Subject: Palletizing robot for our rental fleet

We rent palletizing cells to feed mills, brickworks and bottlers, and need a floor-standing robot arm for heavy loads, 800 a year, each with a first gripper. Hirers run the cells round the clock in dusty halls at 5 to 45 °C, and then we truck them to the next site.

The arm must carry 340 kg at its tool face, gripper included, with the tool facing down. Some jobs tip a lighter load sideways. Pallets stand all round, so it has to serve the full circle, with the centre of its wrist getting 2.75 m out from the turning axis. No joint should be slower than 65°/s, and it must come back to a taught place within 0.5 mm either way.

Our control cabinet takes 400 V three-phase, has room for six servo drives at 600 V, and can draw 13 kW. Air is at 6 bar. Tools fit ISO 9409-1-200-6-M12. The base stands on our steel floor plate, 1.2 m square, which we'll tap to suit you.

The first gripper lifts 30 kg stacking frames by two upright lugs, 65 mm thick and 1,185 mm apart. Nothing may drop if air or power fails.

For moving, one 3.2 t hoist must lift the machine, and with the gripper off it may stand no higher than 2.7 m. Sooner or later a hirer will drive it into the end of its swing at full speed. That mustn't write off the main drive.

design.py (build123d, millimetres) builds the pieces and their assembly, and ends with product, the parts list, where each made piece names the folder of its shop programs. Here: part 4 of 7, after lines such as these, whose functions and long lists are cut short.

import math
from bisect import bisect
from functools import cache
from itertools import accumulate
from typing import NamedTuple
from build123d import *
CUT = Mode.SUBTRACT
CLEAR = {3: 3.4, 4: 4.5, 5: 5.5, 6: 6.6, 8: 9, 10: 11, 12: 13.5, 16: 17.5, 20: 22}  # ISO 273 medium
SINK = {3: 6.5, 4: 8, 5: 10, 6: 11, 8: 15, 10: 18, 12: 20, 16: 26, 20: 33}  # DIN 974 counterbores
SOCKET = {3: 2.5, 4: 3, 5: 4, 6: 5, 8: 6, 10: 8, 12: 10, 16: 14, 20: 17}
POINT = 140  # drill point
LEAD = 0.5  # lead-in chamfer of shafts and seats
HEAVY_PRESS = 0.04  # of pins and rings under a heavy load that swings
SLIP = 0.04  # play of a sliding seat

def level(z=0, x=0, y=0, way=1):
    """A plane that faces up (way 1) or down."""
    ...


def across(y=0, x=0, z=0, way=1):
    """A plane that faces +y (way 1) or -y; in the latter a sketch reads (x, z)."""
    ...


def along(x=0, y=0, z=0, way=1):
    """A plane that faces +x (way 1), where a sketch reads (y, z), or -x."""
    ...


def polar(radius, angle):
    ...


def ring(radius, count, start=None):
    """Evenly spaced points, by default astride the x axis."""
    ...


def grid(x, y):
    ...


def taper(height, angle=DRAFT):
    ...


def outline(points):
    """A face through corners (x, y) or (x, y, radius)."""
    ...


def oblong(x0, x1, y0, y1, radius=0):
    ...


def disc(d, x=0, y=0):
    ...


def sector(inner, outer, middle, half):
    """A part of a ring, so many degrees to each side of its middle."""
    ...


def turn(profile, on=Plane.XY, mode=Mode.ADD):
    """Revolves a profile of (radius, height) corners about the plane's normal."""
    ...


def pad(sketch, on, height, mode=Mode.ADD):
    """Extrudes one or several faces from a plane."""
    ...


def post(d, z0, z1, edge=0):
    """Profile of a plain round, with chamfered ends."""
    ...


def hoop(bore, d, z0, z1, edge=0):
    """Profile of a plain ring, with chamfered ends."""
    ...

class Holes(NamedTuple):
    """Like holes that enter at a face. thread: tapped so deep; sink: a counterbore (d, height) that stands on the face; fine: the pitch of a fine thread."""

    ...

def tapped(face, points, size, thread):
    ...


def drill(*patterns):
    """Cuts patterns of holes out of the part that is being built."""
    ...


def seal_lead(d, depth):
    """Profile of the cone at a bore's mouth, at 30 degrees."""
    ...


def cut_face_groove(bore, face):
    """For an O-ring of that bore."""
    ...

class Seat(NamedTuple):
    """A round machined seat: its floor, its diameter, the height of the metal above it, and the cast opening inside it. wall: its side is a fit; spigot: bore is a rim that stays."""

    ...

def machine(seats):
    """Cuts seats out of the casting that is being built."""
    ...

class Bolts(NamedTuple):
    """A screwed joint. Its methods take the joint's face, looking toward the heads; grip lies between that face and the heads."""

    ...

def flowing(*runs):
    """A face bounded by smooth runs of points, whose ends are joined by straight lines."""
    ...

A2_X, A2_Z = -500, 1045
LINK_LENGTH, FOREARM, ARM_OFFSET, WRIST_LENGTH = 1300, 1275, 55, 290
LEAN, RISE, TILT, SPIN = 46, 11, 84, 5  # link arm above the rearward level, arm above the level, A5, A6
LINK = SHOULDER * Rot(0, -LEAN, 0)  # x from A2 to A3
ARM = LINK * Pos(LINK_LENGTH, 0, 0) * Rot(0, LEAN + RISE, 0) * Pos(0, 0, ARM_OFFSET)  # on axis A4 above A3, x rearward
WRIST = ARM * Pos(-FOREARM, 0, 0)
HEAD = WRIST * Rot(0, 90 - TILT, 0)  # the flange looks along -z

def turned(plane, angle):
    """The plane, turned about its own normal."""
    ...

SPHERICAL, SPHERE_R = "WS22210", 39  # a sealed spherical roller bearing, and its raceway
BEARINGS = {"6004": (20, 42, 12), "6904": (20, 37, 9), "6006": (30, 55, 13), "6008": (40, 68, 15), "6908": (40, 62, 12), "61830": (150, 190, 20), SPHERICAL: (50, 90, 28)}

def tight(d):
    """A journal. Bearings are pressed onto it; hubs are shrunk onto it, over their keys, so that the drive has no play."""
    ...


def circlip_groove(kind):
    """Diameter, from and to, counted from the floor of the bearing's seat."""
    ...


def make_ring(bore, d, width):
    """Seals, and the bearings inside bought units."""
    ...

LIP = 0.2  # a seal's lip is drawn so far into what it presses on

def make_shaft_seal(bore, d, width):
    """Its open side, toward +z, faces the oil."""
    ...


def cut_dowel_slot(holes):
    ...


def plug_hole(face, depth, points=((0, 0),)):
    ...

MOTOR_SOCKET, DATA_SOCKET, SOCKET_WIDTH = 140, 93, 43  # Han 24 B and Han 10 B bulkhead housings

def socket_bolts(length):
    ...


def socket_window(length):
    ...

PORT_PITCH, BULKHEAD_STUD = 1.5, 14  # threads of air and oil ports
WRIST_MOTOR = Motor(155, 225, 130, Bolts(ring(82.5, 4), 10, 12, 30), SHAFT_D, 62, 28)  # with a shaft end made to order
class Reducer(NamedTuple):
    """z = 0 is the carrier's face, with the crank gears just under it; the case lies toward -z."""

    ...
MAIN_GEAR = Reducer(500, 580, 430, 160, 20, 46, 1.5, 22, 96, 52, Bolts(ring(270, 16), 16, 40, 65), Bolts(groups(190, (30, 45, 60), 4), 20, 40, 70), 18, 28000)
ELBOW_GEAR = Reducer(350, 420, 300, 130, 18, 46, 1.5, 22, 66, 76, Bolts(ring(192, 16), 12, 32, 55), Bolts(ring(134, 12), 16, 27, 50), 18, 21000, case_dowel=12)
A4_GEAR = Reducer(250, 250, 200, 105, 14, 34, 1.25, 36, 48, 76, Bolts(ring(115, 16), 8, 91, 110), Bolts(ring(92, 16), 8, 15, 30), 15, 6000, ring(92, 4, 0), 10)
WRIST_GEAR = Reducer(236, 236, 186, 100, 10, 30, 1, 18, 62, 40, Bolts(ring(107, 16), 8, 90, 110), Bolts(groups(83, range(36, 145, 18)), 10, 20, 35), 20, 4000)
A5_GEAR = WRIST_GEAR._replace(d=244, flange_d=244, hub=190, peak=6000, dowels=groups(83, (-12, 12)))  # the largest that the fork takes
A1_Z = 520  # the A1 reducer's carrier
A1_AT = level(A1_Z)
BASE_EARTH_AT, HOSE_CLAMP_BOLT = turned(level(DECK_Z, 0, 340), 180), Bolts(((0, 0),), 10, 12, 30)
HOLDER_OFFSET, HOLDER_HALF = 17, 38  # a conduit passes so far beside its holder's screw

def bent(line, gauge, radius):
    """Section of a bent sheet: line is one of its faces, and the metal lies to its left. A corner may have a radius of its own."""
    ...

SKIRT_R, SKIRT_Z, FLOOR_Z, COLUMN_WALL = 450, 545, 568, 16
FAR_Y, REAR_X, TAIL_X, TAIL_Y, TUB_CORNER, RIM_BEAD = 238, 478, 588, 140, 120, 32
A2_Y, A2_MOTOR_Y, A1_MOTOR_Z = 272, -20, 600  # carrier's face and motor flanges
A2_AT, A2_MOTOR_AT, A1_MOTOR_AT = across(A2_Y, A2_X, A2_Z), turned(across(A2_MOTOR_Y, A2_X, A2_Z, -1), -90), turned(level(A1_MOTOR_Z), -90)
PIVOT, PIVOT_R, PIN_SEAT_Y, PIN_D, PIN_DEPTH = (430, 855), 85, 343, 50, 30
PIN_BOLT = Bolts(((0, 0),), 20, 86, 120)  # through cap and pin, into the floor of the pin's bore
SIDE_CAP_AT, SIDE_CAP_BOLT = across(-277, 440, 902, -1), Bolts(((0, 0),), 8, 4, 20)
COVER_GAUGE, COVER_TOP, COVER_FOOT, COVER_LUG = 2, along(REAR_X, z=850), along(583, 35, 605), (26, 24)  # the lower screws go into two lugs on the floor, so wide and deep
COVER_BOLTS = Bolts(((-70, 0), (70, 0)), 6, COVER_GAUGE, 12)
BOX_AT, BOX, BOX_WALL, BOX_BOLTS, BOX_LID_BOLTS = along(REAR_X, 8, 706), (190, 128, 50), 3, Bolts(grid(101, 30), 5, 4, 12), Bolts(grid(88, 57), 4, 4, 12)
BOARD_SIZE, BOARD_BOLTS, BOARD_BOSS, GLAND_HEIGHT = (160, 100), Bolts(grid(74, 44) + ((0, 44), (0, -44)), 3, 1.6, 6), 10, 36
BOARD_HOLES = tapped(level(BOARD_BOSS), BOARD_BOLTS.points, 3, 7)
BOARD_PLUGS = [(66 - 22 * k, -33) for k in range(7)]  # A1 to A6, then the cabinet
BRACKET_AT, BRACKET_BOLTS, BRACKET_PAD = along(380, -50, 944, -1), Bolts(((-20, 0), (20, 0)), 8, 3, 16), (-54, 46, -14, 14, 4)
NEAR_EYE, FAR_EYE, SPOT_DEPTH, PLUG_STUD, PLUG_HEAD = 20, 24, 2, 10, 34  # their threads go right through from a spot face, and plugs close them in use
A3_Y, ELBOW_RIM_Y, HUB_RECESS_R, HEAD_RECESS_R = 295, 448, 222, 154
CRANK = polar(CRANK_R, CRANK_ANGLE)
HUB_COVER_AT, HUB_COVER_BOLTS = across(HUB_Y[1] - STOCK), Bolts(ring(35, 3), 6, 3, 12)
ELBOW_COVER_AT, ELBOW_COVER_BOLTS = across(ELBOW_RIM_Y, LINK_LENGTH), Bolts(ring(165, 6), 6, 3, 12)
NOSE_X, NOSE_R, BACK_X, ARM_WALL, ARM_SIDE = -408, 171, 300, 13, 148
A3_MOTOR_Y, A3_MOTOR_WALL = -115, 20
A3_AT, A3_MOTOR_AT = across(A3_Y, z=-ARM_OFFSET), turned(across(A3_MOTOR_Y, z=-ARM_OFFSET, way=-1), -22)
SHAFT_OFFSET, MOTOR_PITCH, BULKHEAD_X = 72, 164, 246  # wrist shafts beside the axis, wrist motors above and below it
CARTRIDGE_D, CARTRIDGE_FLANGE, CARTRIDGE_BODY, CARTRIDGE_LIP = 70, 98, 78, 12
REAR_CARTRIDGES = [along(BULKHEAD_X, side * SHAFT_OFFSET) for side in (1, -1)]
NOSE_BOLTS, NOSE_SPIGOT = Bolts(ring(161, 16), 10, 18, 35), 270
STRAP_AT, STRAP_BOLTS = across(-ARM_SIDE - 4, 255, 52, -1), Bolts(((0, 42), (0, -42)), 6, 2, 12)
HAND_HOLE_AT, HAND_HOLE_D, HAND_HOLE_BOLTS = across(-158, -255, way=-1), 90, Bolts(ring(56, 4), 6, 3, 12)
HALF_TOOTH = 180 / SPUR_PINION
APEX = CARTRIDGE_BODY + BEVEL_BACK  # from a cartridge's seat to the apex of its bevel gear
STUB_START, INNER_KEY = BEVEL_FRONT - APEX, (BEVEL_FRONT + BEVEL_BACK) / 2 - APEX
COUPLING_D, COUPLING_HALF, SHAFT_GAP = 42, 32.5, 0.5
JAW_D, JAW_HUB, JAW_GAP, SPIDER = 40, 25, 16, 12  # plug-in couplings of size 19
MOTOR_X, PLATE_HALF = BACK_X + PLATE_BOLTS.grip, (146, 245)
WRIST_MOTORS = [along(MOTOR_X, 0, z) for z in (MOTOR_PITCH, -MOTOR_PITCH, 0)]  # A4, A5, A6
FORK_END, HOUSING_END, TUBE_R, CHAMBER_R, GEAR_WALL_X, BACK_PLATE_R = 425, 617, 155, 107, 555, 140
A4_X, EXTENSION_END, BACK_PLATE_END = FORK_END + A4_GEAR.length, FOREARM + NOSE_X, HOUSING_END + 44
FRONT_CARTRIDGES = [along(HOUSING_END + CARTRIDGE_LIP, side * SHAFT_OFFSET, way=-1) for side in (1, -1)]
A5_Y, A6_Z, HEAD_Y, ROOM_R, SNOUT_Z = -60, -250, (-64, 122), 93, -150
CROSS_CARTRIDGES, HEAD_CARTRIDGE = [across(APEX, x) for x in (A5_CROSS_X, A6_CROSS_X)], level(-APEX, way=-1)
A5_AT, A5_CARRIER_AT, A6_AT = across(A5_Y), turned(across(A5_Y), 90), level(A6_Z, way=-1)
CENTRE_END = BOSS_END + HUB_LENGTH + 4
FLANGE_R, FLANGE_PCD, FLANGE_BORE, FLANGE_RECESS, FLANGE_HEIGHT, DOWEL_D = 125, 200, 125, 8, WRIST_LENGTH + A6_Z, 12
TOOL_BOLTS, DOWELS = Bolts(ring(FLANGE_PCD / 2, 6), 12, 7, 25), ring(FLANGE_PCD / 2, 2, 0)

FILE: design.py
# ---------------------------------------------------------------- counterbalance; x runs from the rod's eye to the pivot, which is the origin
# Oil on the rod's side stands at 135 bar with the link arm upright and 165 at full stroke: 51 to 63 kN, which lift 15 kN m at A2 with the link arm level
BALANCE_Y, EYE_WIDTH, ROD_D, BARREL_D, BORE_D = 375, 40, 40, 100, 80.2  # the barrel is honed from 100 x 10 tube; a maker hones it once more after welding
CRANK_AT = (LINK * Pos(CRANK[0], BALANCE_Y, CRANK[1])).position
BALANCE = Plane((PIVOT[0], BALANCE_Y, PIVOT[1]), x_dir=Vector(PIVOT[0], BALANCE_Y, PIVOT[1]) - CRANK_AT, z_dir=(Vector(PIVOT[0], BALANCE_Y, PIVOT[1]) - CRANK_AT).cross(Vector(0, 1, 0))).location
ROD_EYE_X = (BALANCE.inverse() * Pos(CRANK_AT)).position.X
SPAN = math.hypot(PIVOT[0] - A2_X, PIVOT[1] - A2_Z)  # from A2 to the pivot
EYE_HALF, EYE_BACK, EYE_CORNER, EYE_SHOULDER = 74, 82, -41, 82
EYE_FLAT, CAP_X, MANIFOLD_X, PORT_X, BOTTLE_Z = 62, -72, (-550, -500), -528, 140  # the piston's seal stays in the bore for 3.5 degrees after A2 meets its buffer
ROD_EYE_R, ROD_NECK, NECK_HALF, ROD_LENGTH, PISTON_LENGTH, ROD_SOCKET = 66, 92, 28, 497, 34, 12
ROD_THREAD, ROD_PITCH, ROD_STUD, ROD_RELIEF, CHROME = 24, 2, 30, (21, 4), 0.04  # the rod is screwed into its eye, tight against its shoulder
BARREL_SPIGOT, SPIGOT_DEPTH, HEAD_BORE, GLAND_SPIGOT = 98, 20, 84, 16  # the barrel ends in a blind seat that one weld closes, and the gland seals in the manifold itself
BOTTLE_D, BOTTLE_LENGTH, BOTTLE_PORT, BOTTLE_STUD, BOTTLE_VALVE = 170, 447, 20, 20, 66
BOTTLE_SEAL, DIAL_SEAL = 28, 15  # bores of the O-rings under their shoulders
GLAND_BOLTS = Bolts(grid(24, 58), 12, 22, 45)
PISTON_BOLT, RETAINER_BOLT = Bolts(((0, 0),), 20, 12, 45), Bolts(((0, 0),), 12, 6, 30)
PIN_BEARING = BALANCE_Y - BEARINGS[SPHERICAL][2] / 2 - PIN_SEAT_Y  # where it begins on its pin
PIN_END = PIN_BEARING + BEARINGS[SPHERICAL][2]
PIN_FLANGE, PIN_LAND, PIN_CAP_GAUGE = (80, 10), 58, PIN_BOLT.grip - PIN_DEPTH - PIN_END  # the bolt's 150 kN keep the flange shut on the casting under the pin's 2 kN m
GUARD_GAUGE, GUARD_WIDTH = 4, 60
GUARD_LINE = [(20, EYE_HALF), (-30, EYE_HALF), (-30, BOTTLE_Z + 92, 66), (-470, BOTTLE_Z + 92)]
GUARD_AT, GUARD_BOLT = level(EYE_HALF, 4), Bolts(((0, 0),), 8, GUARD_GAUGE, 20)
MANIFOLD_HALF = 60, BOTTLE_Z + 26
BOTTLES = [along(MANIFOLD_X[1], 0, side * BOTTLE_Z) for side in (1, -1)]
MANIFOLD_PLUGS = [level(side * MANIFOLD_HALF[1], PORT_X, way=side) for side in (1, -1)]
DIAL_AT = across(-MANIFOLD_HALF[0], PORT_X, 95, -1)
MANIFOLD_SEATS = {
    "barrel": Seat(along(MANIFOLD_X[1] - SPIGOT_DEPTH), BARREL_SPIGOT, SPIGOT_DEPTH, 0, True),
    "gland": Seat(along(MANIFOLD_X[1] - SPIGOT_DEPTH + 0.5, way=-1), HEAD_BORE, MANIFOLD_X[1] - MANIFOLD_X[0] - SPIGOT_DEPTH + 0.5, 0, True),
}
SEAL_LEAD = 2  # of the bores that seals are pushed into
MANIFOLD_HOLES = [GLAND_BOLTS.tapped(along(MANIFOLD_X[0], way=-1)), *(Holes(face, ((0, 0),), BOTTLE_PORT, 32, BOTTLE_STUD + 3, fine=PORT_PITCH) for face in BOTTLES), *(plug_hole(face, MANIFOLD_HALF[1] - HEAD_BORE / 2 + 2) for face in MANIFOLD_PLUGS),
                  Holes(DIAL_AT, ((0, 0),), 12, MANIFOLD_HALF[0], 15, fine=PORT_PITCH)]
SEAL_CORD, BORE_SEAL, SOCKET_SEAL, GROOVE_WIDTH, GROOVE_DEPTH = 5, 75, 39, 6.6, 4.2  # O-rings seal only what stands still
GLAND_GROOVE, SOCKET_GROOVE = -8, -6
GUIDE, GUIDE_PLAY = 1.5, 0.6  # thickness of the guide rings, and the room that they keep between metal and metal
# grooves of the sliding seals and guide rings: floor diameter, from, to
ROD_GUIDE, ROD_SEAL, ROD_WIPER = (ROD_D + 2 * GUIDE, -13, -3.3), (50, 2, 10), (50, 15, GLAND_BOLTS.grip)  # ISO 5597 and ISO 6195 B
PISTON_SEAL, PISTON_GUIDE = (BORE_D - 15.5, -8.5, -2.2), (BORE_D - SLIP - 2 * GUIDE, 3, 18)  # ISO 7425-1
FITTING_STUD = 8
BREATHER_AT = along(-EYE_FLAT, 33)  # on the dry side of the piston
BREATHER_HOLE = Holes(BREATHER_AT, ((0, 0),), 10, 16, 12, fine=1)
NIPPLES = along(EYE_BACK, z=6), level(ROD_EYE_R, 8)  # on the pivot's eye and the rod's


def groove(z):
    return z - GROOVE_WIDTH / 2, z + GROOVE_WIDTH / 2


EYE_CUT = 76  # the bore as the torch leaves it
EYE_SEATS = {
    "shoulder": Seat(across(-EYE_WIDTH / 2 - 0.5), EYE_SHOULDER, EYE_WIDTH + 0.5, EYE_CUT, True),
    "bearing seat": Seat(across(-BEARINGS[SPHERICAL][2] / 2), BEARINGS[SPHERICAL][1] - HEAVY_PRESS, (EYE_WIDTH + BEARINGS[SPHERICAL][2]) / 2, EYE_SHOULDER, True),
}
EYE_SEAT = EYE_SEATS["bearing seat"]
NIPPLE_HOLES = [Holes(face, ((0, 0),), 6, wall + 2, FITTING_STUD + 2) for face, wall in zip(NIPPLES, (EYE_BACK - EYE_SEAT.d / 2, ROD_EYE_R - EYE_SEAT.d / 2))]
NECK_HOLE = Holes(along(ROD_NECK), ((0, 0),), ROD_THREAD, ROD_STUD + 8, ROD_STUD + 3, fine=ROD_PITCH)


def make_eye(sketch, *holes):
    with BuildPart() as eye:
        pad(sketch - disc(EYE_CUT), across(EYE_WIDTH / 2, way=-1), EYE_WIDTH)
        machine(EYE_SEATS)
        turn(post(*circlip_groove(SPHERICAL)), EYE_SEAT.face, CUT)
        turn(seal_lead(EYE_SEAT.d, 2 * LEAD), across(EYE_WIDTH / 2), CUT)
        drill(*holes)
    return eye.part


@cache
def make_pivot_eye():
    return make_eye(outline([(-EYE_FLAT, -56), (EYE_CORNER, -EYE_HALF, 30), (EYE_BACK, -EYE_HALF, EYE_HALF), (EYE_BACK, EYE_HALF, 62), (EYE_CORNER, EYE_HALF, 30), (-EYE_FLAT, 56)]), GUARD_BOLT.tapped(GUARD_AT), NIPPLE_HOLES[0])


@cache
def make_rod_eye():
    r = ROD_EYE_R
    return make_eye(outline([(-r, -r, r), (r / 2, -r, 40), (ROD_NECK, -NECK_HALF), (ROD_NECK, NECK_HALF), (r / 2, r, 40), (-r, r, r)]), NECK_HOLE, NIPPLE_HOLES[1])


@cache
def make_cylinder_cap():
    with BuildPart() as cap:
        pad(disc(BARREL_D) - disc(34), along(CAP_X), -EYE_FLAT - CAP_X)  # with room for the piston's screw
        drill(BREATHER_HOLE)
    return cap.part


@cache
def make_cylinder_barrel():
    bore, spigot, start = BORE_D / 2, (BARREL_SPIGOT - SLIP) / 2, MANIFOLD_X[1] - SPIGOT_DEPTH + 0.5
    with BuildPart() as barrel:
        turn([(bore, start + 5), (HEAD_BORE / 2, start), (spigot - 1, start), (spigot, start + 1), (spigot, MANIFOLD_X[1]), (BARREL_D / 2, MANIFOLD_X[1]), (BARREL_D / 2, CAP_X), (bore, CAP_X)], along())
    return barrel.part


@cache
def make_manifold():
    with BuildPart() as manifold:
        pad(oblong(-MANIFOLD_HALF[0], MANIFOLD_HALF[0], -MANIFOLD_HALF[1], MANIFOLD_HALF[1]), along(MANIFOLD_X[0]), MANIFOLD_X[1] - MANIFOLD_X[0])
        machine(MANIFOLD_SEATS)
        turn(seal_lead(HEAD_BORE, SEAL_LEAD), along(MANIFOLD_X[0], way=-1), CUT)
        drill(*MANIFOLD_HOLES)
    return manifold.part


@cache
def make_gland():
    """z = 0 lies on the manifold; the rod leaves toward +z."""
    r, bore, end, seat = (HEAD_BORE - SLIP) / 2, (ROD_D + GUIDE_PLAY) / 2, GLAND_BOLTS.grip, ROD_WIPER[0] / 2
    with BuildPart() as gland:
        turn([(bore, -GLAND_SPIGOT), (r - 1, -GLAND_SPIGOT), (r, 1 - GLAND_SPIGOT), (r, 0), (78, 0), (78, end - 1), (77, end), (seat + LEAD, end), (seat, end - LEAD), (seat, ROD_WIPER[1]), (bore, ROD_WIPER[1])])
        turn(hoop(HEAD_BORE - 2 * GROOVE_DEPTH, HEAD_BORE, *groove(GLAND_GROOVE)), mode=CUT)
        for sizes in (ROD_GUIDE, ROD_SEAL):
            turn(post(*sizes), mode=CUT)
        drill(GLAND_BOLTS.clear(level()))
    return gland.part


@cache
def make_piston():
    """z = 0 lies on the rod's end, which a ring seals in its socket."""
    bore = (ROD_D + SLIP) / 2
    with BuildPart() as piston:
        turn(hoop(CLEAR[PISTON_BOLT.size], BORE_D - GUIDE_PLAY, -ROD_SOCKET, PISTON_LENGTH - ROD_SOCKET, LEAD))
        turn([(0, -ROD_SOCKET), (bore + LEAD, -ROD_SOCKET), (bore, LEAD - ROD_SOCKET), (bore, 0), (0, 0)], mode=CUT)
        turn(post(ROD_D + 2 * GROOVE_DEPTH, *groove(SOCKET_GROOVE)), mode=CUT)
        turn(post(SINK[PISTON_BOLT.size], PISTON_BOLT.grip, PISTON_LENGTH), mode=CUT)
        for floor, *ends in (PISTON_SEAL, PISTON_GUIDE):
            turn(hoop(floor, BORE_D, *ends), mode=CUT)
    return piston.part


ROD_HOLE = PISTON_BOLT.tapped(level(ROD_LENGTH))


@cache
def make_piston_rod():
    """As ground, before it is plated; the cone at the piston's end leads the seals on."""
    r, crest, (neck, width) = ROD_D / 2 - CHROME, ROD_THREAD / 2, ROD_RELIEF
    with BuildPart() as rod:
        turn([(0, -ROD_STUD), (crest - 1.5, -ROD_STUD), (crest, 1.5 - ROD_STUD), (crest, -width), (neck / 2, -width), (neck / 2, 0), (r, 0), (r, ROD_LENGTH - 2.5), (r - 1, ROD_LENGTH), (0, ROD_LENGTH)])
        drill(ROD_HOLE)
    return rod.part


@cache
def make_rod_seal():
    """U-cup; its lips, toward +z, face the oil, and are drawn into rod and groove."""
    r, rim, width = ROD_D / 2, ROD_SEAL[0] / 2, ROD_SEAL[2] - ROD_SEAL[1] - 1
    with BuildPart() as seal:
        turn([(r, 0), (rim, 0), (rim + 2 * LIP, width - 1), (rim - 1, width), ((r + rim) / 2, 3), (r + 1, width), (r - 2 * LIP, width - 1)])
    return seal.part


def make_rod_wiper():
    return make_shaft_seal(ROD_D, ROD_WIPER[0], ROD_WIPER[2] - ROD_WIPER[1])


def make_piston_seal():
    return make_ring(PISTON_SEAL[0] - 4 * LIP, BORE_D + 4 * LIP, PISTON_SEAL[2] - PISTON_SEAL[1] - 0.2)


def make_rod_guide():
    return make_ring(ROD_D, ROD_GUIDE[0], ROD_GUIDE[2] - ROD_GUIDE[1] - 0.2)


def make_piston_guide():
    return make_ring(PISTON_GUIDE[0], PISTON_GUIDE[0] + 2 * GUIDE, PISTON_GUIDE[2] - PISTON_GUIDE[1] - 0.2)


@cache
def make_fitting(thread, flats, d, height):
    """A nipple, breather or charging coupling: stud, hexagon and head."""
    with BuildPart() as fitting:
        turn(post(thread, -FITTING_STUD, 0))
        pad(outline(ring(flats / math.sqrt(3), 6)), level(), height / 3)
        turn([(0, 0), (d / 3, 0), (d / 3, height / 2), (d / 2, height / 2), (d / 2, height, d / 4), (0, height)])
    return fitting.part


NIPPLE, BREATHER, CHARGING_COUPLING = (6, 7, 6.5, 10), (10, 12, 11, 12), (10, 17, 20, 36)
BURSTING_DISC, BURST_BAR = (10, 19, 18, 30), 250  # it closes the lower end of the manifold's gallery, and blows toward the floor
PIN_LANDS = (PIN_D + HEAVY_PRESS, 1 - PIN_DEPTH, 0), (tight(PIN_D), PIN_BEARING, PIN_END)  # in the casting and in the bearing: diameter, from, to


@cache
def make_pivot_pin():
    """z = 0 is the face of its flange, on the casting."""
    (shank, start, _), (journal, _, end), (flange, width), bore = *PIN_LANDS, PIN_FLANGE, CLEAR[PIN_BOLT.size] / 2
    with BuildPart() as pin:
        turn([(bore, start), (shank / 2 - 1, start), (shank / 2, start + 1), (shank / 2, 0), (flange / 2, 0), (flange / 2, width - 1), (flange / 2 - 1, width), (PIN_LAND / 2, width, 3), (PIN_LAND / 2, PIN_BEARING),
              (journal / 2, PIN_BEARING), (journal / 2, end - 1), (journal / 2 - 1, end), (bore, end)])
    return pin.part


@cache
def make_pin_cap():
    """It seats on the pin's end, level with the bearing's ring."""
    with BuildPart() as cap:
        turn(hoop(CLEAR[PIN_BOLT.size], PIN_LAND, 0, PIN_CAP_GAUGE, LEAD))
    return cap.part


@cache
def make_retainer():
    with BuildPart() as retainer:
        pad(disc(60) - disc(CLEAR[RETAINER_BOLT.size]), level(), RETAINER_BOLT.grip)
    return retainer.part


@cache
def make_accumulator():
    r, neck, end = BOTTLE_D / 2, 50, BOTTLE_LENGTH
    with BuildPart() as bottle:
        turn([(0, -BOTTLE_STUD), (BOTTLE_PORT / 2, -BOTTLE_STUD), (BOTTLE_PORT / 2, 0), (26, 0), (26, neck), (r, neck + 10, 60), (r, end - 10, 60), (16, end), (16, end + BOTTLE_VALVE, 5), (0, end + BOTTLE_VALVE)])
        turn([(0, -BOTTLE_STUD), (6, -BOTTLE_STUD), (6, neck + 10), (r - 9, neck + 20, 52), (r - 9, end - 20, 52), (0, end - 10)], mode=CUT)
        cut_face_groove(BOTTLE_SEAL, level(way=-1))
    return bottle.part


@cache
def make_pressure_gauge():
    with BuildPart() as gauge:
        turn([(0, -12), (6, -12), (6, 0), (13, 0), (13, 10), (31.5, 10, 3), (31.5, 38), (29, 38), (29, 36), (0, 36)])
        cut_face_groove(DIAL_SEAL, level(way=-1))
    return gauge.part


@cache
def make_accumulator_guard():
    with BuildPart() as guard:
        pad(bent(GUARD_LINE[::-1], GUARD_GAUGE, 2 * GUARD_GAUGE), across(GUARD_WIDTH / 2, way=-1), GUARD_WIDTH)
        pad(disc(34, 0, BOTTLE_Z), along(-40), 20, CUT)
        drill(GUARD_BOLT.clear(GUARD_AT))
    return guard.part


# ---------------------------------------------------------------- covers, brackets and the resolver board
COVER_LINE = [(REAR_X, 905), (REAR_X, 803), (558, 770), (COVER_FOOT.origin.X, 691), (COVER_FOOT.origin.X, FLOOR_Z + 1)]
COVER_Y, COVER_SIDE_GAUGE = (-146, 128), 4
COVER_SIDE = [(REAR_X + 3, FLOOR_Z + 1), (590, FLOOR_Z + 1), (590, 700, 100), (562, 790, 40), (REAR_X + 3, 808)]
BRACKET_GAUGE, BRACKET_WEB_AT = BRACKET_BOLTS.grip, across(-100, way=-1)
BRACKET_ROOT = BRACKET_AT.origin.X - 2 * BRACKET_GAUGE
BRACKET_WEB = [(108, 1058), (300, 842), (BRACKET_ROOT, 930), (BRACKET_ROOT, 958), (352, 958), (178, 1100)]
BRACKET_FLANGES = {0: (1, 52, 16), 2: (-1, 88, 88), 4: (1, 16, 64)}  # by the web's edge: the way that each is folded, and its height at both ends
BRACKET_EYES = [(18, 217, 1008), (24, 245, 986), (30, 274, 963), (34, 305, 938)]
BRACKET_TIES = {0: (50, 24), 4: (180, 28)}  # a hole in each long flange
HOSE_PLATE_X, HOSE_PLATE_GAUGE, HOSE_PLATE_R = NOSE_X - NOSE_BOLTS.grip, 5, 152.5
HOSE_PLATE_AT = along(HOSE_PLATE_X)  # it lies on the extension's flange
HOSE_PLATE_RIM = [(240, 70), (256, 88), (246, 116), (226, 145), (210, 180), (192, 208), (178, 226)]  # radius and angle, from the far side over the top
HOSE_AT, HOSE_D, HOSE_HEIGHT, TOOL_SOCKET_AT = polar(205, 86), 54, 50, turned(Plane(HOSE_PLATE_AT.location * Pos(*polar(202, 119))), 29)
AIR_COUPLINGS = [polar(187, a) for a in (180, 202)]
HOSE_PLATE_BOLTS = NOSE_BOLTS._replace(points=NOSE_BOLTS.points[6:13], grip=NOSE_BOLTS.grip + HOSE_PLATE_GAUGE, length=40)
NOSE_SCREWS = NOSE_BOLTS._replace(points=NOSE_BOLTS.points[:6] + NOSE_BOLTS.points[13:])
HOSE_PLATE_HOLES = [socket_bolts(DATA_SOCKET).tapped(TOOL_SOCKET_AT), Holes(HOSE_PLATE_AT, AIR_COUPLINGS, 12.5, HOSE_PLATE_GAUGE + 1)]
STRAP_LINE, STRAP_WIDTH = [(-52, 0), (-30, 0), (-24, 26), (24, 26), (30, 0), (52, 0)], 20
STANDOFF_HEIGHT, STANDOFF_STUD = 8, 6


@cache
def make_rear_cover():
    with BuildPart() as cover:
        pad(bent(COVER_LINE, COVER_GAUGE, COVER_GAUGE), across(COVER_Y[1], way=-1), COVER_Y[1] - COVER_Y[0])
        drill(COVER_BOLTS.clear(COVER_TOP), COVER_BOLTS.clear(COVER_FOOT))
    return cover.part


@cache
def make_cover_side():
    with BuildPart() as side:
        pad(outline(COVER_SIDE), across(COVER_Y[1] + COVER_SIDE_GAUGE, way=-1), COVER_SIDE_GAUGE)
    return side.part


def bracket_edge(k):
    """A plane across the web's edge k, at its start: x points out of the web and y off it. And the edge's length."""
    a, b = (BRACKET_WEB_AT.from_local_coords(BRACKET_WEB[(k + j) % len(BRACKET_WEB)]) for j in (0, 1))
    return Plane(a, x_dir=(b - a).cross(BRACKET_WEB_AT.z_dir), z_dir=a - b), (b - a).length


def bracket_flange(k):
    """The flat of a flange: x runs along the edge, and y from the end of the bend."""
    (_, start, end), length = BRACKET_FLANGES[k], bracket_edge(k)[1]
    flat = outline([(0, 0), (length, 0), (length, end, 4), (0, start, 4)])
    return flat - ([disc(6, *BRACKET_TIES[k])] if k in BRACKET_TIES else [disc(CLEAR[BRACKET_BOLTS.size], length / 2, BRACKET_AT.origin.Y + y - BRACKET_WEB_AT.origin.Y - BRACKET_GAUGE) for y, _ in BRACKET_BOLTS.points])


@cache
def make_cable_bracket():
    t = BRACKET_GAUGE
    with BuildPart() as bracket:
        pad(outline(BRACKET_WEB) - [disc(*eye) for eye in BRACKET_EYES], BRACKET_WEB_AT, t)
        for k, (way, _, _) in BRACKET_FLANGES.items():
            (edge, length), middle = bracket_edge(k), t / 2 + way * 1.5 * t
            pad(Pos(0, middle) * sector(t, 2 * t, -45 * way, 45), edge, -length)
            pad(bracket_flange(k), Plane(edge.from_local_coords((1.5 * t - way * t / 2, middle)), x_dir=-edge.z_dir, z_dir=edge.x_dir * way), t)
    return bracket.part


@cache
def make_screw_plug(size):
    with BuildPart() as plug:
        turn([(0, -PLUG_STUD), (size / 2, -PLUG_STUD), (size / 2, 0), (PLUG_HEAD / 2, 0), (PLUG_HEAD / 2, 3, 2), (0, 3)])
        pad(oblong(-8, 8, -1, 1), level(3), -2, CUT)
    return plug.part


def make_deck_plug():
    return make_screw_plug(NEAR_EYE)


def make_lug_plug():
    return make_screw_plug(FAR_EYE)


@cache
def make_side_cap():
    with BuildPart() as cap:
        turn([(4.5, 0), (43, 0), (43, 6), (39, 12), (7.5, 12), (7.5, SIDE_CAP_BOLT.grip), (4.5, SIDE_CAP_BOLT.grip)])
    return cap.part


@cache
def make_round_cover(radius, bolts):
    with BuildPart() as cover:
        pad(disc(2 * radius), level(), bolts.grip)
        drill(bolts.clear(level()))
    return cover.part


def make_hub_cover():
    return make_round_cover(HUB_RECESS_R - 6, HUB_COVER_BOLTS)


def make_hand_hole_cover():
    return make_round_cover(66, HAND_HOLE_BOLTS)


def make_elbow_cover():
    return make_round_cover(175, ELBOW_COVER_BOLTS)


@cache
def make_hose_plate():
    first, last = HOSE_PLATE_RIM[0][1], HOSE_PLATE_RIM[-1][1]
    with BuildPart() as plate:
        pad(flowing([polar(*p) for p in HOSE_PLATE_RIM], [polar(100, last)], [polar(100, first)]) - disc(2 * HOSE_PLATE_R) - disc(HOSE_D + 2, *HOSE_AT), HOSE_PLATE_AT, -HOSE_PLATE_GAUGE)
        pad(socket_window(DATA_SOCKET), TOOL_SOCKET_AT, -HOSE_PLATE_GAUGE, CUT)
        drill(HOSE_PLATE_BOLTS.clear(along(NOSE_X, way=-1)), *HOSE_PLATE_HOLES)
    return plate.part


@cache
def make_cable_strap():
    with BuildPart() as strap:
        pad(bent(STRAP_LINE, STRAP_BOLTS.grip, STRAP_BOLTS.grip), along(-STRAP_WIDTH / 2), STRAP_WIDTH)
        drill(STRAP_BOLTS.clear(level()))
    return strap.part


@cache
def make_hose_clamp(d, height):
    """It holds a conduit that runs along x, so high."""
    with BuildPart() as clamp:
        turn(post(32, 0, HOSE_CLAMP_BOLT.grip))
        pad(oblong(-20, 0, -12, 12), level(5), HOSE_CLAMP_BOLT.grip - 5)
        pad(oblong(-HOLDER_HALF - HOLDER_OFFSET, HOLDER_HALF - HOLDER_OFFSET, 5, height + d / 2 + 7, 8) - disc(d, -HOLDER_OFFSET, height), along(-40), 24)
        drill(HOSE_CLAMP_BOLT.clear(level()))
    return clamp.part


@cache
def make_standoff():
    with BuildPart() as standoff:
        pad(outline(ring(5.5 / math.sqrt(3), 6)), level(), STANDOFF_HEIGHT)
        turn(post(3, -STANDOFF_STUD, 0))
        turn(post(3, STANDOFF_HEIGHT - STANDOFF_STUD, STANDOFF_HEIGHT), mode=CUT)
    return standoff.part


BOX_GLANDS = [Plane((x, -BOX[1] / 2, GLAND_HEIGHT), x_dir=(1, 0, 0), z_dir=(0, -1, 0)) for x, _ in BOARD_PLUGS]
GLAND_LENGTH = 20


def box_outline(inset=0):
    return oblong(inset - BOX[0] / 2, BOX[0] / 2 - inset, inset - BOX[1] / 2, BOX[1] / 2 - inset, 8 - inset)


@cache
def make_board_box():
    """With its fixing lugs, and a screened gland for each cable."""
    with BuildPart() as case:
        pad(box_outline(), level(), BOX[2])
        pad(box_outline(BOX_WALL) - [disc(13, *p) for p in BOX_LID_BOLTS.points], level(BOX_WALL), BOX[2], CUT)
        pad([oblong(x - 8, x + 8, y - 8, y + 8, 2) for x, y in BOX_BOLTS.points], level(), BOX_BOLTS.grip)
        pad([disc(9, *p) for p in BOARD_BOLTS.points], level(), BOARD_BOSS)
        for face in BOX_GLANDS:
            pad(outline(ring(17 / math.sqrt(3), 6)), face.offset(-1), 8)
            turn(post(16, 0, GLAND_LENGTH, 2), face)
            turn(post(8, -BOX_WALL, GLAND_LENGTH), face, CUT)
        drill(BOX_BOLTS.clear(level())._replace(sink=(CLEAR[BOX_BOLTS.size], 0.01)), BOARD_HOLES, BOX_LID_BOLTS.tapped(level(BOX[2])))
    return case.part


@cache
def make_box_lid():
    """Its gasket is left off"""
    with BuildPart() as lid:
        pad(box_outline(), level(), BOX_LID_BOLTS.grip)
        drill(BOX_LID_BOLTS.clear(level()))
    return lid.part


@cache
def make_resolver_board():
    with BuildPart() as board:
        pad(oblong(-BOARD_SIZE[0] / 2, BOARD_SIZE[0] / 2, -BOARD_SIZE[1] / 2, BOARD_SIZE[1] / 2), level(), BOARD_BOLTS.grip)
        pad([disc(3.2, *p) for p in BOARD_BOLTS.points], level(), BOARD_BOLTS.grip, CUT)
    return board.part


# ---------------------------------------------------------------- beam gripper; z = 0 is the robot's flange
ADAPTER_HALF, ADAPTER_GAUGE, SADDLE_GAUGE = (170, 160), 20, 15
BEAM, BEAM_WALL, BEAM_CORNER, BEAM_X = 100, 5, 8, (-1245, 1215)
BEAM_TOP = -ADAPTER_GAUGE - SADDLE_GAUGE
BEAM_Z, BEAM_FOOT = BEAM_TOP - BEAM / 2, BEAM_TOP - BEAM
SADDLE_BOLTS = Bolts(grid(145, 135) + ((0, 135), (0, -135)), 12, SADDLE_GAUGE, 30)
ADAPTER_HOLES = [TOOL_BOLTS.clear(level(way=-1), ADAPTER_GAUGE - TOOL_BOLTS.grip), SADDLE_BOLTS.tapped(level(-ADAPTER_GAUGE, way=-1))._replace(depth=25, thread=21), Holes(level(-ADAPTER_GAUGE, way=-1), DOWELS, DOWEL_D, 23, ream=True)]
GUSSET_X, GUSSET_GAUGE, GUSSET = 95, 10, (100, 90)
HANGER, HANGER_LENGTH, HANGER_X = 80, 95, (-425, 455)  # each is two such lengths: the lower is screwed to a plug in the upper
PLUG_GAUGE, PLUG_STANDS, PLUG_HALF, HANGER_BOLTS = 20, 15, HANGER / 2 - BEAM_WALL, Bolts(((-22, 0), (22, 0)), 5, BEAM_WALL, 12)
HANGER_FACES = across(-PLUG_HALF, 0, -8, -1), along(PLUG_HALF, 0, -8)
BEAM_SLOT = 805, BEAM_Z - 4, 110, 18
CARRIAGE_X, CARRIAGE_LENGTH, CARRIAGE_HALF, CARRIAGE_TOP, CARRIAGE_FOOT = (-1165, -600, 585, 1085), 180, 80, 14, BEAM_FOOT - 15
CARRIAGE_JAW = BEAM / 2 + 0.5  # room for the tube's tolerance and paint; the screws draw it shut
CAP_SEAM, CAP_LEG, CAP_ROOF, CAP_REACH = -47, 15, -16, -20  # a cap on the near wall covers the lines that lie on the beam
CARRIAGE_SECTION = [(-CARRIAGE_HALF, CARRIAGE_FOOT), (CARRIAGE_HALF, CARRIAGE_FOOT), (CARRIAGE_HALF, CARRIAGE_TOP), (CARRIAGE_JAW, CARRIAGE_TOP), (CARRIAGE_JAW, BEAM_FOOT), (-CARRIAGE_JAW, BEAM_FOOT),
                    (-CARRIAGE_JAW, CAP_ROOF), (CAP_LEG - CARRIAGE_HALF, CAP_ROOF), (CAP_LEG - CARRIAGE_HALF, CAP_SEAM), (-CARRIAGE_HALF, CAP_SEAM)]
CAP_SECTION = [(-CARRIAGE_HALF, CAP_SEAM + 0.5), (CAP_LEG - CARRIAGE_HALF, CAP_SEAM + 0.5), (CAP_LEG - CARRIAGE_HALF, CAP_ROOF), (CAP_REACH, CAP_ROOF), (CAP_REACH, CARRIAGE_TOP), (-CARRIAGE_HALF, CARRIAGE_TOP)]
CLAMP_FACES, CLAMP_BOLTS = (across(CARRIAGE_JAW, 0, BEAM_Z - 35, -1), across(-CARRIAGE_JAW, 0, BEAM_Z + 25)), Bolts(((-42, 0), (42, 0)), 8, 121, 140)  # the upper pair goes in from the far side

CARRIAGE_CAP_AT, CARRIAGE_CAP_BOLTS = across(CAP_LEG - CARRIAGE_HALF, 0, -28, -1), Bolts(CLAMP_BOLTS.points, 6, 8, 16)
CARRIAGE_CAP_HOLES = CARRIAGE_CAP_BOLTS.clear(CARRIAGE_CAP_AT, CAP_LEG - CARRIAGE_CAP_BOLTS.grip)
STATION_AT, STATION_BOLTS = level(CARRIAGE_FOOT, 35), Bolts(grid(18, 32), 8, 6, 20)
CARRIAGE_HOLES = [*(CLAMP_BOLTS.clear(face, 10)._replace(depth=24) for face in CLAMP_FACES), STATION_BOLTS.clear(STATION_AT, 9), *map(CLAMP_BOLTS.tapped, CLAMP_FACES), CARRIAGE_CAP_BOLTS.tapped(CARRIAGE_CAP_AT),
                  tapped(across(-CARRIAGE_HALF, 13, -101, -1), grid(37, 5), 4, 8)]  # the last take a sensor's holder
END_STOP_AT, END_STOP, END_STOP_BOLTS = across(-BEAM / 2, 1194, -97, -1), (17, 39), Bolts(((0, 25), (0, -25)), 8, 6, 12)
SPARE_HOLES = (415, -72), (415, -120), (746, -60), (950, -60), (950, -120)
VALVES_AT, VALVE_BOLTS = level(BEAM_TOP, -350, 10), Bolts(((-85, 0), (85, 0)), 5, 6, 12)
LADDER_PIVOT, LADDER_HALF, LADDER_GAUGE, BOSS_D = (190, BEAM_Z - 12), 110, 10, 60
LADDER = [(162, -70, 24), (222, -70, 24), (268, -150, 40), (246, -350, 12), (198, -350, 12), (212, -175, 30), (162, -120, 20)]
LADDER_HOLES = (226, -143), (236, -178), (230, -250), (227, -285)
RUNG, RUNG_BOLTS = (45, 16), Bolts(((-12, 0), (12, 0)), 6, LADDER_GAUGE, 25)
RUNGS = [Pos(238, 0, -213) * Rot(0, 90, 0), Pos(226, 0, -322) * Rot(0, -52, 0)]
PIVOT_BOLT = RETAINER_BOLT._replace(grip=RETAINER_BOLT.grip + LADDER_GAUGE, length=40)
RUNG_ENDS = [across(side * LADDER_HALF, way=side) for side in (1, -1)]
RUNG_STATION = STATION_BOLTS._replace(points=grid(13, 32), grip=RUNG[1], length=30)
RUNG_HOLES = [*(RUNG_BOLTS.tapped(face) for face in RUNG_ENDS), RUNG_STATION.clear(level(-RUNG[1] / 2))]
CLAMP_WAYS = [Holes(across(side * BEAM / 2, x, face.origin.Z, side), CLAMP_BOLTS.points, CLEAR[CLAMP_BOLTS.size], BEAM_WALL + 2) for side in (1, -1) for x in CARRIAGE_X for face in CLAMP_FACES]
BEAM_HOLES = [*CLAMP_WAYS, VALVE_BOLTS.tapped(VALVES_AT), END_STOP_BOLTS.tapped(END_STOP_AT), Holes(across(-BEAM / 2, way=-1), SPARE_HOLES, CLEAR[CLAMP_BOLTS.size], BEAM_WALL + 2)]
BLOCK, BLOCK_BOLTS = (150, 140, 55), Bolts(grid(62, 56), 8, 12, 30)
BLOCK_X = -20  # its middle, from the station
BLOCK_HOLES = [STATION_BOLTS.tapped(level()), BLOCK_BOLTS.tapped(level(-BLOCK[2], BLOCK_X, way=-1))]
STUD_LENGTH, STUD_POINT_D, STUD_POINT_LENGTH, STUD_KEY = 50, 5.5, 4, 4  # ISO 4028: the rear block's studs are tightened with their points on the floors of their holes
STUD_REACH = STUD_POINT_LENGTH + (BLOCK_BOLTS.size - STUD_POINT_D) / 2  # past the full thread
STUD_SEAT = BLOCK_HOLES[1].depth + taper((BLOCK_HOLES[1].core - STUD_POINT_D) / 2, 90 - POINT / 2)
SENSOR_AT, SENSOR_BOLTS, SENSOR = level(-BLOCK_BOLTS.grip, -12, 28), Bolts(((0, 40), (0, -40)), 6, 5, 16), (44, 176, 290)
SENSOR_PLATE_HOLES = [BLOCK_BOLTS.clear(level(way=-1)), SENSOR_BOLTS.clear(SENSOR_AT, 7)]
GRIPPER_HALF, TALL_GRIPPER, FLAT_GRIPPER, JAW_STROKE = (42, 60), 88, 45, 12
JAW_Y, JAW_DROP, FINGER_GAUGE = (14, 34), 32, 20
FINGER_AT, FINGER_BOLTS = across(JAW_Y[1], 0, -JAW_DROP / 2 - 1), Bolts(((0, 7), (0, -7)), 6, 34, 45)
PAD_Y, PAD_Z, PAD_GAUGE = 42, (-200, -135), 3  # the fingers' tips close parallel, on rubber
LONG_FINGER = [(JAW_Y[1], -2), (68, -2), (68, -40), (56, -205, 4), (PAD_Y, -205, 4), (PAD_Y, PAD_Z[1] + 5), (JAW_Y[1], -40)]
FINGER_HOLES = [Holes(along(FINGER_GAUGE / 2), ((50, z),), d, FINGER_GAUGE + 1) for d, z in ((13, -62), (12, -86), (10, -110))]
HOOK_FINGER = [(JAW_Y[1], -2), (68, -2), (68, -112, 4), (54, -112, 4), (48, -72), (54, -68), (54, -JAW_DROP, 3), (JAW_Y[1], -JAW_DROP)]
STOP_ARM_X, STOP_ARM_WIDTH = (-165, 35), 35
STOP_ARM_AT, STOP_ARM_BOLTS = across(-GRIPPER_HALF[1], 0, -70, -1), Bolts(((-20, 0), (20, 0)), 6, 15, 25)


def tube_section(size):
    return oblong(-size / 2, size / 2, -size / 2, size / 2, BEAM_CORNER) - oblong(BEAM_WALL - size / 2, size / 2 - BEAM_WALL, BEAM_WALL - size / 2, size / 2 - BEAM_WALL, BEAM_CORNER - BEAM_WALL)


def adapter_outline():
    return oblong(-ADAPTER_HALF[0], ADAPTER_HALF[0], -ADAPTER_HALF[1], ADAPTER_HALF[1], 4)


@cache
def make_adapter_plate():
    with BuildPart() as plate:
        pad(adapter_outline(), level(), -ADAPTER_GAUGE)
        drill(*ADAPTER_HOLES)
        cut_dowel_slot(ADAPTER_HOLES[-1])
    return plate.part


@cache
def make_saddle():
    with BuildPart() as saddle:
        pad(adapter_outline(), level(BEAM_TOP), SADDLE_GAUGE)
        drill(SADDLE_BOLTS.clear(level(-ADAPTER_GAUGE, way=-1)))
    return saddle.part


@cache
def make_gusset():
    with BuildPart() as gusset:
        pad(outline([(0, 0), (GUSSET[0], 0), (GUSSET[0], -8), (8, -GUSSET[1]), (0, -GUSSET[1])]), along(-GUSSET_GAUGE / 2), GUSSET_GAUGE)
    return gusset.part


@cache
def make_beam():
    x, z, length, width = BEAM_SLOT
    with BuildPart() as beam:
        pad(tube_section(BEAM), along(BEAM_X[0], 0, BEAM_Z), BEAM_X[1] - BEAM_X[0])
        pad(oblong(-length / 2, length / 2, -width / 2, width / 2, width / 2), across(-BEAM / 2, x, z), BEAM_WALL + 1, CUT)
        drill(*BEAM_HOLES)
    return beam.part


@cache
def make_hanger(foot=False):
    with BuildPart() as hanger:
        pad(tube_section(HANGER), level(), -HANGER_LENGTH)
        if foot:
            drill(*map(HANGER_BOLTS.clear, HANGER_FACES))
    return hanger.part


def make_hanger_foot():
    return make_hanger(True)


@cache
def make_hanger_plug():
    """z = 0 is the seam. It lies against the two walls that are screwed."""
    with BuildPart() as plug:
        pad(oblong(0.5 - PLUG_HALF, PLUG_HALF, -PLUG_HALF, PLUG_HALF - 0.5, 5), level(-PLUG_STANDS), PLUG_GAUGE)
        drill(*map(HANGER_BOLTS.tapped, HANGER_FACES))
    return plug.part


BOSS_HOLE = PIVOT_BOLT.tapped(level(LADDER_HALF - BEAM / 2))


@cache
def make_ladder_boss():
    with BuildPart() as stump:
        turn(post(BOSS_D, 0, LADDER_HALF - BEAM / 2))
        drill(BOSS_HOLE)
    return stump.part


@cache
def make_carriage():
    with BuildPart() as carriage:
        pad(outline(CARRIAGE_SECTION), along(-CARRIAGE_LENGTH / 2), CARRIAGE_LENGTH)
        drill(*CARRIAGE_HOLES)
    return carriage.part


@cache
def make_carriage_cap():
    with BuildPart() as cap:
        pad(outline(CAP_SECTION), along(-CARRIAGE_LENGTH / 2), CARRIAGE_LENGTH)
        drill(CARRIAGE_CAP_HOLES)
    return cap.part


@cache
def make_end_stop():
    with BuildPart() as stop:
        pad(oblong(-END_STOP[0], END_STOP[0], -END_STOP[1], END_STOP[1], 2), level(), END_STOP_BOLTS.grip)
        drill(END_STOP_BOLTS.clear(level()))
    return stop.part


LADDER_SCREW_HOLES = [RUNG_BOLTS.clear(Plane(rung * across(way=-1).location)) for rung in RUNGS]


@cache
def make_ladder_side():
    with BuildPart() as side:
        pad(outline(LADDER), across(way=-1), LADDER_GAUGE)
        pad([disc(22, *p) for p in LADDER_HOLES] + [disc(CLEAR[PIVOT_BOLT.size], *LADDER_PIVOT)], across(way=-1), LADDER_GAUGE, CUT)
        drill(*LADDER_SCREW_HOLES)
    return side.part


@cache
def make_rung():
    with BuildPart() as rung:
        pad(oblong(-RUNG[0] / 2, RUNG[0] / 2, -RUNG[1] / 2, RUNG[1] / 2), across(-LADDER_HALF), 2 * LADDER_HALF)
        drill(*RUNG_HOLES)
    return rung.part


@cache
def make_end_block():
    with BuildPart() as block:
        pad(oblong(BLOCK_X - BLOCK[0] / 2, BLOCK_X + BLOCK[0] / 2, -BLOCK[1] / 2, BLOCK[1] / 2), level(), -BLOCK[2])
        drill(*BLOCK_HOLES)
    return block.part


@cache
def make_stud():
    """Set screw with a dog point; its full thread begins at z = 0."""
    r, point, end = BLOCK_BOLTS.size / 2, STUD_POINT_D / 2, STUD_REACH - STUD_LENGTH
    with BuildPart() as stud:
        turn([(0, end), (r - 0.6, end), (r, end + 0.6), (r, 0), (point, r - point), (point, STUD_REACH), (0, STUD_REACH)])
        pad(outline(ring(STUD_KEY / math.sqrt(3), 6)), level(end), 5, CUT)
    return stud.part


@cache
def make_sensor_plate():
    with BuildPart() as plate:
        pad(oblong(-BLOCK[0] / 2, BLOCK[0] / 2, -BLOCK[1] / 2, SENSOR_AT.origin.Y + SENSOR[1] / 2 + 4, 4), level(), -BLOCK_BOLTS.grip)
        drill(*SENSOR_PLATE_HOLES)
    return plate.part


@cache
def make_distance_sensor():
    """Its windows look along +x."""
    half, front = SENSOR[1] / 2, along(SENSOR[0] / 2)
    with BuildPart() as sensor:
        pad(oblong(-half, half, -SENSOR[2], 0, 4), front, -SENSOR[0])
        pad(oblong(14 - half, half - 14, 14 - SENSOR[2], -14, 6), front, -10, CUT)
        pad([oblong(y - 18, y + 18, -140, -35, 12) for y in (-36, 36)] + [disc(92, 0, -205)], front, -16, CUT)
        turn(post(60, -16, -8, 2), Plane(front.location * Pos(0, -205)))
        pad([disc(8, 0, z) - Pos(0, z) * outline(ring(SOCKET[4] / math.sqrt(3), 6)) for z in (-72, -146)], front.offset(-10), 3)
        turn(post(20, 0, 34, 3), level(-SENSOR[2], 0, -35, -1))  # plug
        drill(SENSOR_BOLTS.tapped(level()))
    return sensor.part


def gripper_holes(height):
    return [STATION_BOLTS.tapped(level()), STOP_ARM_BOLTS.tapped(STOP_ARM_AT)] if height == TALL_GRIPPER else [RUNG_STATION.tapped(level())]


def jaw_guide(play):
    """Section of a jaw's rack and of the web that hangs from it."""
    return outline([(0.8 - play, 0), (8 + play, 0), (8 + play, 4 - play), (16 + play, 4 - play), (16 + play, 11 + play), (0.8 - play, 11 + play)])


@cache
def make_gripper_body(height):
    with BuildPart() as case:
        pad(oblong(-GRIPPER_HALF[0], GRIPPER_HALF[0], -GRIPPER_HALF[1], GRIPPER_HALF[1], 5), level(), -height)
        for angle in (0, 180):
            pad(jaw_guide(SLIP), Plane(Rot(0, 0, angle) * across(JAW_Y[1], 0, -height, -1).location), 2 * JAW_Y[1] + JAW_STROKE, CUT)
        if height == TALL_GRIPPER:
            pad(oblong(-22, 22, -44, -14, 3), across(-GRIPPER_HALF[1], way=-1), -3, CUT)
        drill(*gripper_holes(height))
    return case.part


@cache
def make_jaw():
    """z = 0 is the underside of the gripper's body."""
    with BuildPart() as jaw:
        pad(jaw_guide(0), across(JAW_Y[1], way=-1), 2 * JAW_Y[1])
        pad(oblong(0.8, 8, *JAW_Y), level(), -1)
        pad(oblong(-FINGER_GAUGE / 2, FINGER_GAUGE / 2, *JAW_Y), level(-0.5), 0.5 - JAW_DROP)
        drill(FINGER_BOLTS.tapped(FINGER_AT))
    return jaw.part


@cache
def make_long_finger():
    with BuildPart() as finger:
        pad(outline(LONG_FINGER), along(-FINGER_GAUGE / 2), FINGER_GAUGE)
        drill(FINGER_BOLTS.clear(FINGER_AT), *FINGER_HOLES)
    return finger.part


@cache
def make_finger_pad():
    with BuildPart() as rubber:
        pad(oblong(PAD_Y - PAD_GAUGE, PAD_Y, *PAD_Z), along(-FINGER_GAUGE / 2), FINGER_GAUGE)
    return rubber.part


@cache
def make_hook_finger():
    with BuildPart() as finger:
        pad(outline(HOOK_FINGER), along(-FINGER_GAUGE / 2), FINGER_GAUGE)
        drill(FINGER_BOLTS.clear(FINGER_AT))
    return finger.part


@cache
def make_stop_arm():
    with BuildPart() as arm:
        pad(oblong(*STOP_ARM_X, -STOP_ARM_WIDTH / 2, STOP_ARM_WIDTH / 2), level(), STOP_ARM_BOLTS.grip)
        drill(STOP_ARM_BOLTS.clear(level()))
    return arm.part


@cache
def make_valve_terminal():
    with BuildPart() as valves:
        pad(oblong(-95, 95, -30, 30, 4), level(), VALVE_BOLTS.grip)
        pad(oblong(-75, 75, -30, 30, 2), level(), 34)
        pad([oblong(x, x + 16, -28, 28, 2) for x in range(-73, 0, 18)], level(34), 46)
        turn(hoop(HOSE_D - 10, HOSE_D + 6, 0, 30, 1), level(33, 45))  # hose gland
        drill(VALVE_BOLTS.clear(level()))
    return valves.part


@cache
def make_cable_tie():
    half = BEAM / 2
    with BuildPart() as tie:
        pad(oblong(-half - 1.5, half + 1.5, -half - 1.5, half + 1.5, BEAM_CORNER + 1.5) - oblong(-half, half, -half, half, BEAM_CORNER), along(), 8)
        pad(oblong(-1, 9, -40, -28), level(half + 1), 7)
    return tie.part


# ---------------------------------------------------------------- where the drives lie
class Axle(NamedTuple):
    """A reducer in its joint: the frames of its case and its carrier, and the bodies that hold them."""

    gear: Reducer
    case: Location
    carrier: Location
    case_body: str
    carrier_body: str


SPINDLE = HEAD * Rot(0, 0, SPIN) * A6_AT.location
AXLES = {
    "A1": Axle(MAIN_GEAR, A1_AT.location, A1_AT.location, "base", "column"),
    "A2": Axle(MAIN_GEAR, A2_AT.location, LINK * across(A2_Y).location, "column", "link"),
    "A3": Axle(ELBOW_GEAR, ARM * A3_AT.location, LINK * across(A3_Y, LINK_LENGTH).location, "arm", "link"),
    "A4": Axle(A4_GEAR, WRIST * along(A4_X).location, WRIST * along(A4_X).location, "fork", "arm"),
    "A5": Axle(A5_GEAR, WRIST * A5_AT.location, HEAD * A5_CARRIER_AT.location, "fork", "head"),
    "A6": Axle(WRIST_GEAR, HEAD * A6_AT.location, SPINDLE, "head", "flange"),
}
A1, A2, A3, A4, A5, A6 = AXLES.values()


def up(z):
    return Pos(0, 0, z)


def on(frame, *planes):
    return [frame * plane.location for plane in planes]


MAIN_MOTORS = [A1_MOTOR_AT.location, A2_MOTOR_AT.location, ARM * A3_MOTOR_AT.location]
MAIN_ROTORS = [A1_AT.offset(A1_MOTOR_Z - A1_Z).location, *on(LINK, across(A2_MOTOR_Y, way=-1), across(A3_MOTOR_Y, LINK_LENGTH, way=-1))]
WRIST_ROTORS = on(ARM, *WRIST_MOTORS)
WRIST_STATORS = [at * Rot(0, 0, 180) for at in WRIST_ROTORS]
AXIAL = WRIST * along().location  # z runs rearward from the wrist's centre
CROSSWISE = WRIST * across().location  # z runs along A5
CARTRIDGES = on(ARM, *REAR_CARTRIDGES) + on(WRIST, *FRONT_CARTRIDGES, *CROSS_CARTRIDGES) + on(HEAD, HEAD_CARTRIDGE)
CARTRIDGE_HOSTS = ["arm"] * 4 + ["fork"] * 2 + ["head"]
REAR_A4, REAR_A5, FRONT_A4, FRONT_A5, CROSS_A5, CROSS_A6 = (at * Rot(0, 0, way * HALF_TOOTH) for at, way in zip(CARTRIDGES, (1, 1, -1, -1, 1, 1)))
A5_PINION_AT, A6_PINION_AT = HEAD * turned(across(), 90).location, SPINDLE * up(A6_Z + APEX)
HOLLOW_AT = HEAD * turned(across(), 90 + SPIN).location
OUTER_SHAFT = BULKHEAD_X + 2 * STUB_START - SHAFT_GAP - JAW_GAP - (HOUSING_END + CARTRIDGE_LIP - FOREARM)
MIDDLE_SHAFT = MOTOR_X - WRIST_MOTOR.shaft_length - SHAFT_GAP - JAW_GAP - (CENTRE_END - FOREARM)


class Shaft(NamedTuple):
    at: Location
    body: str
    keys: tuple
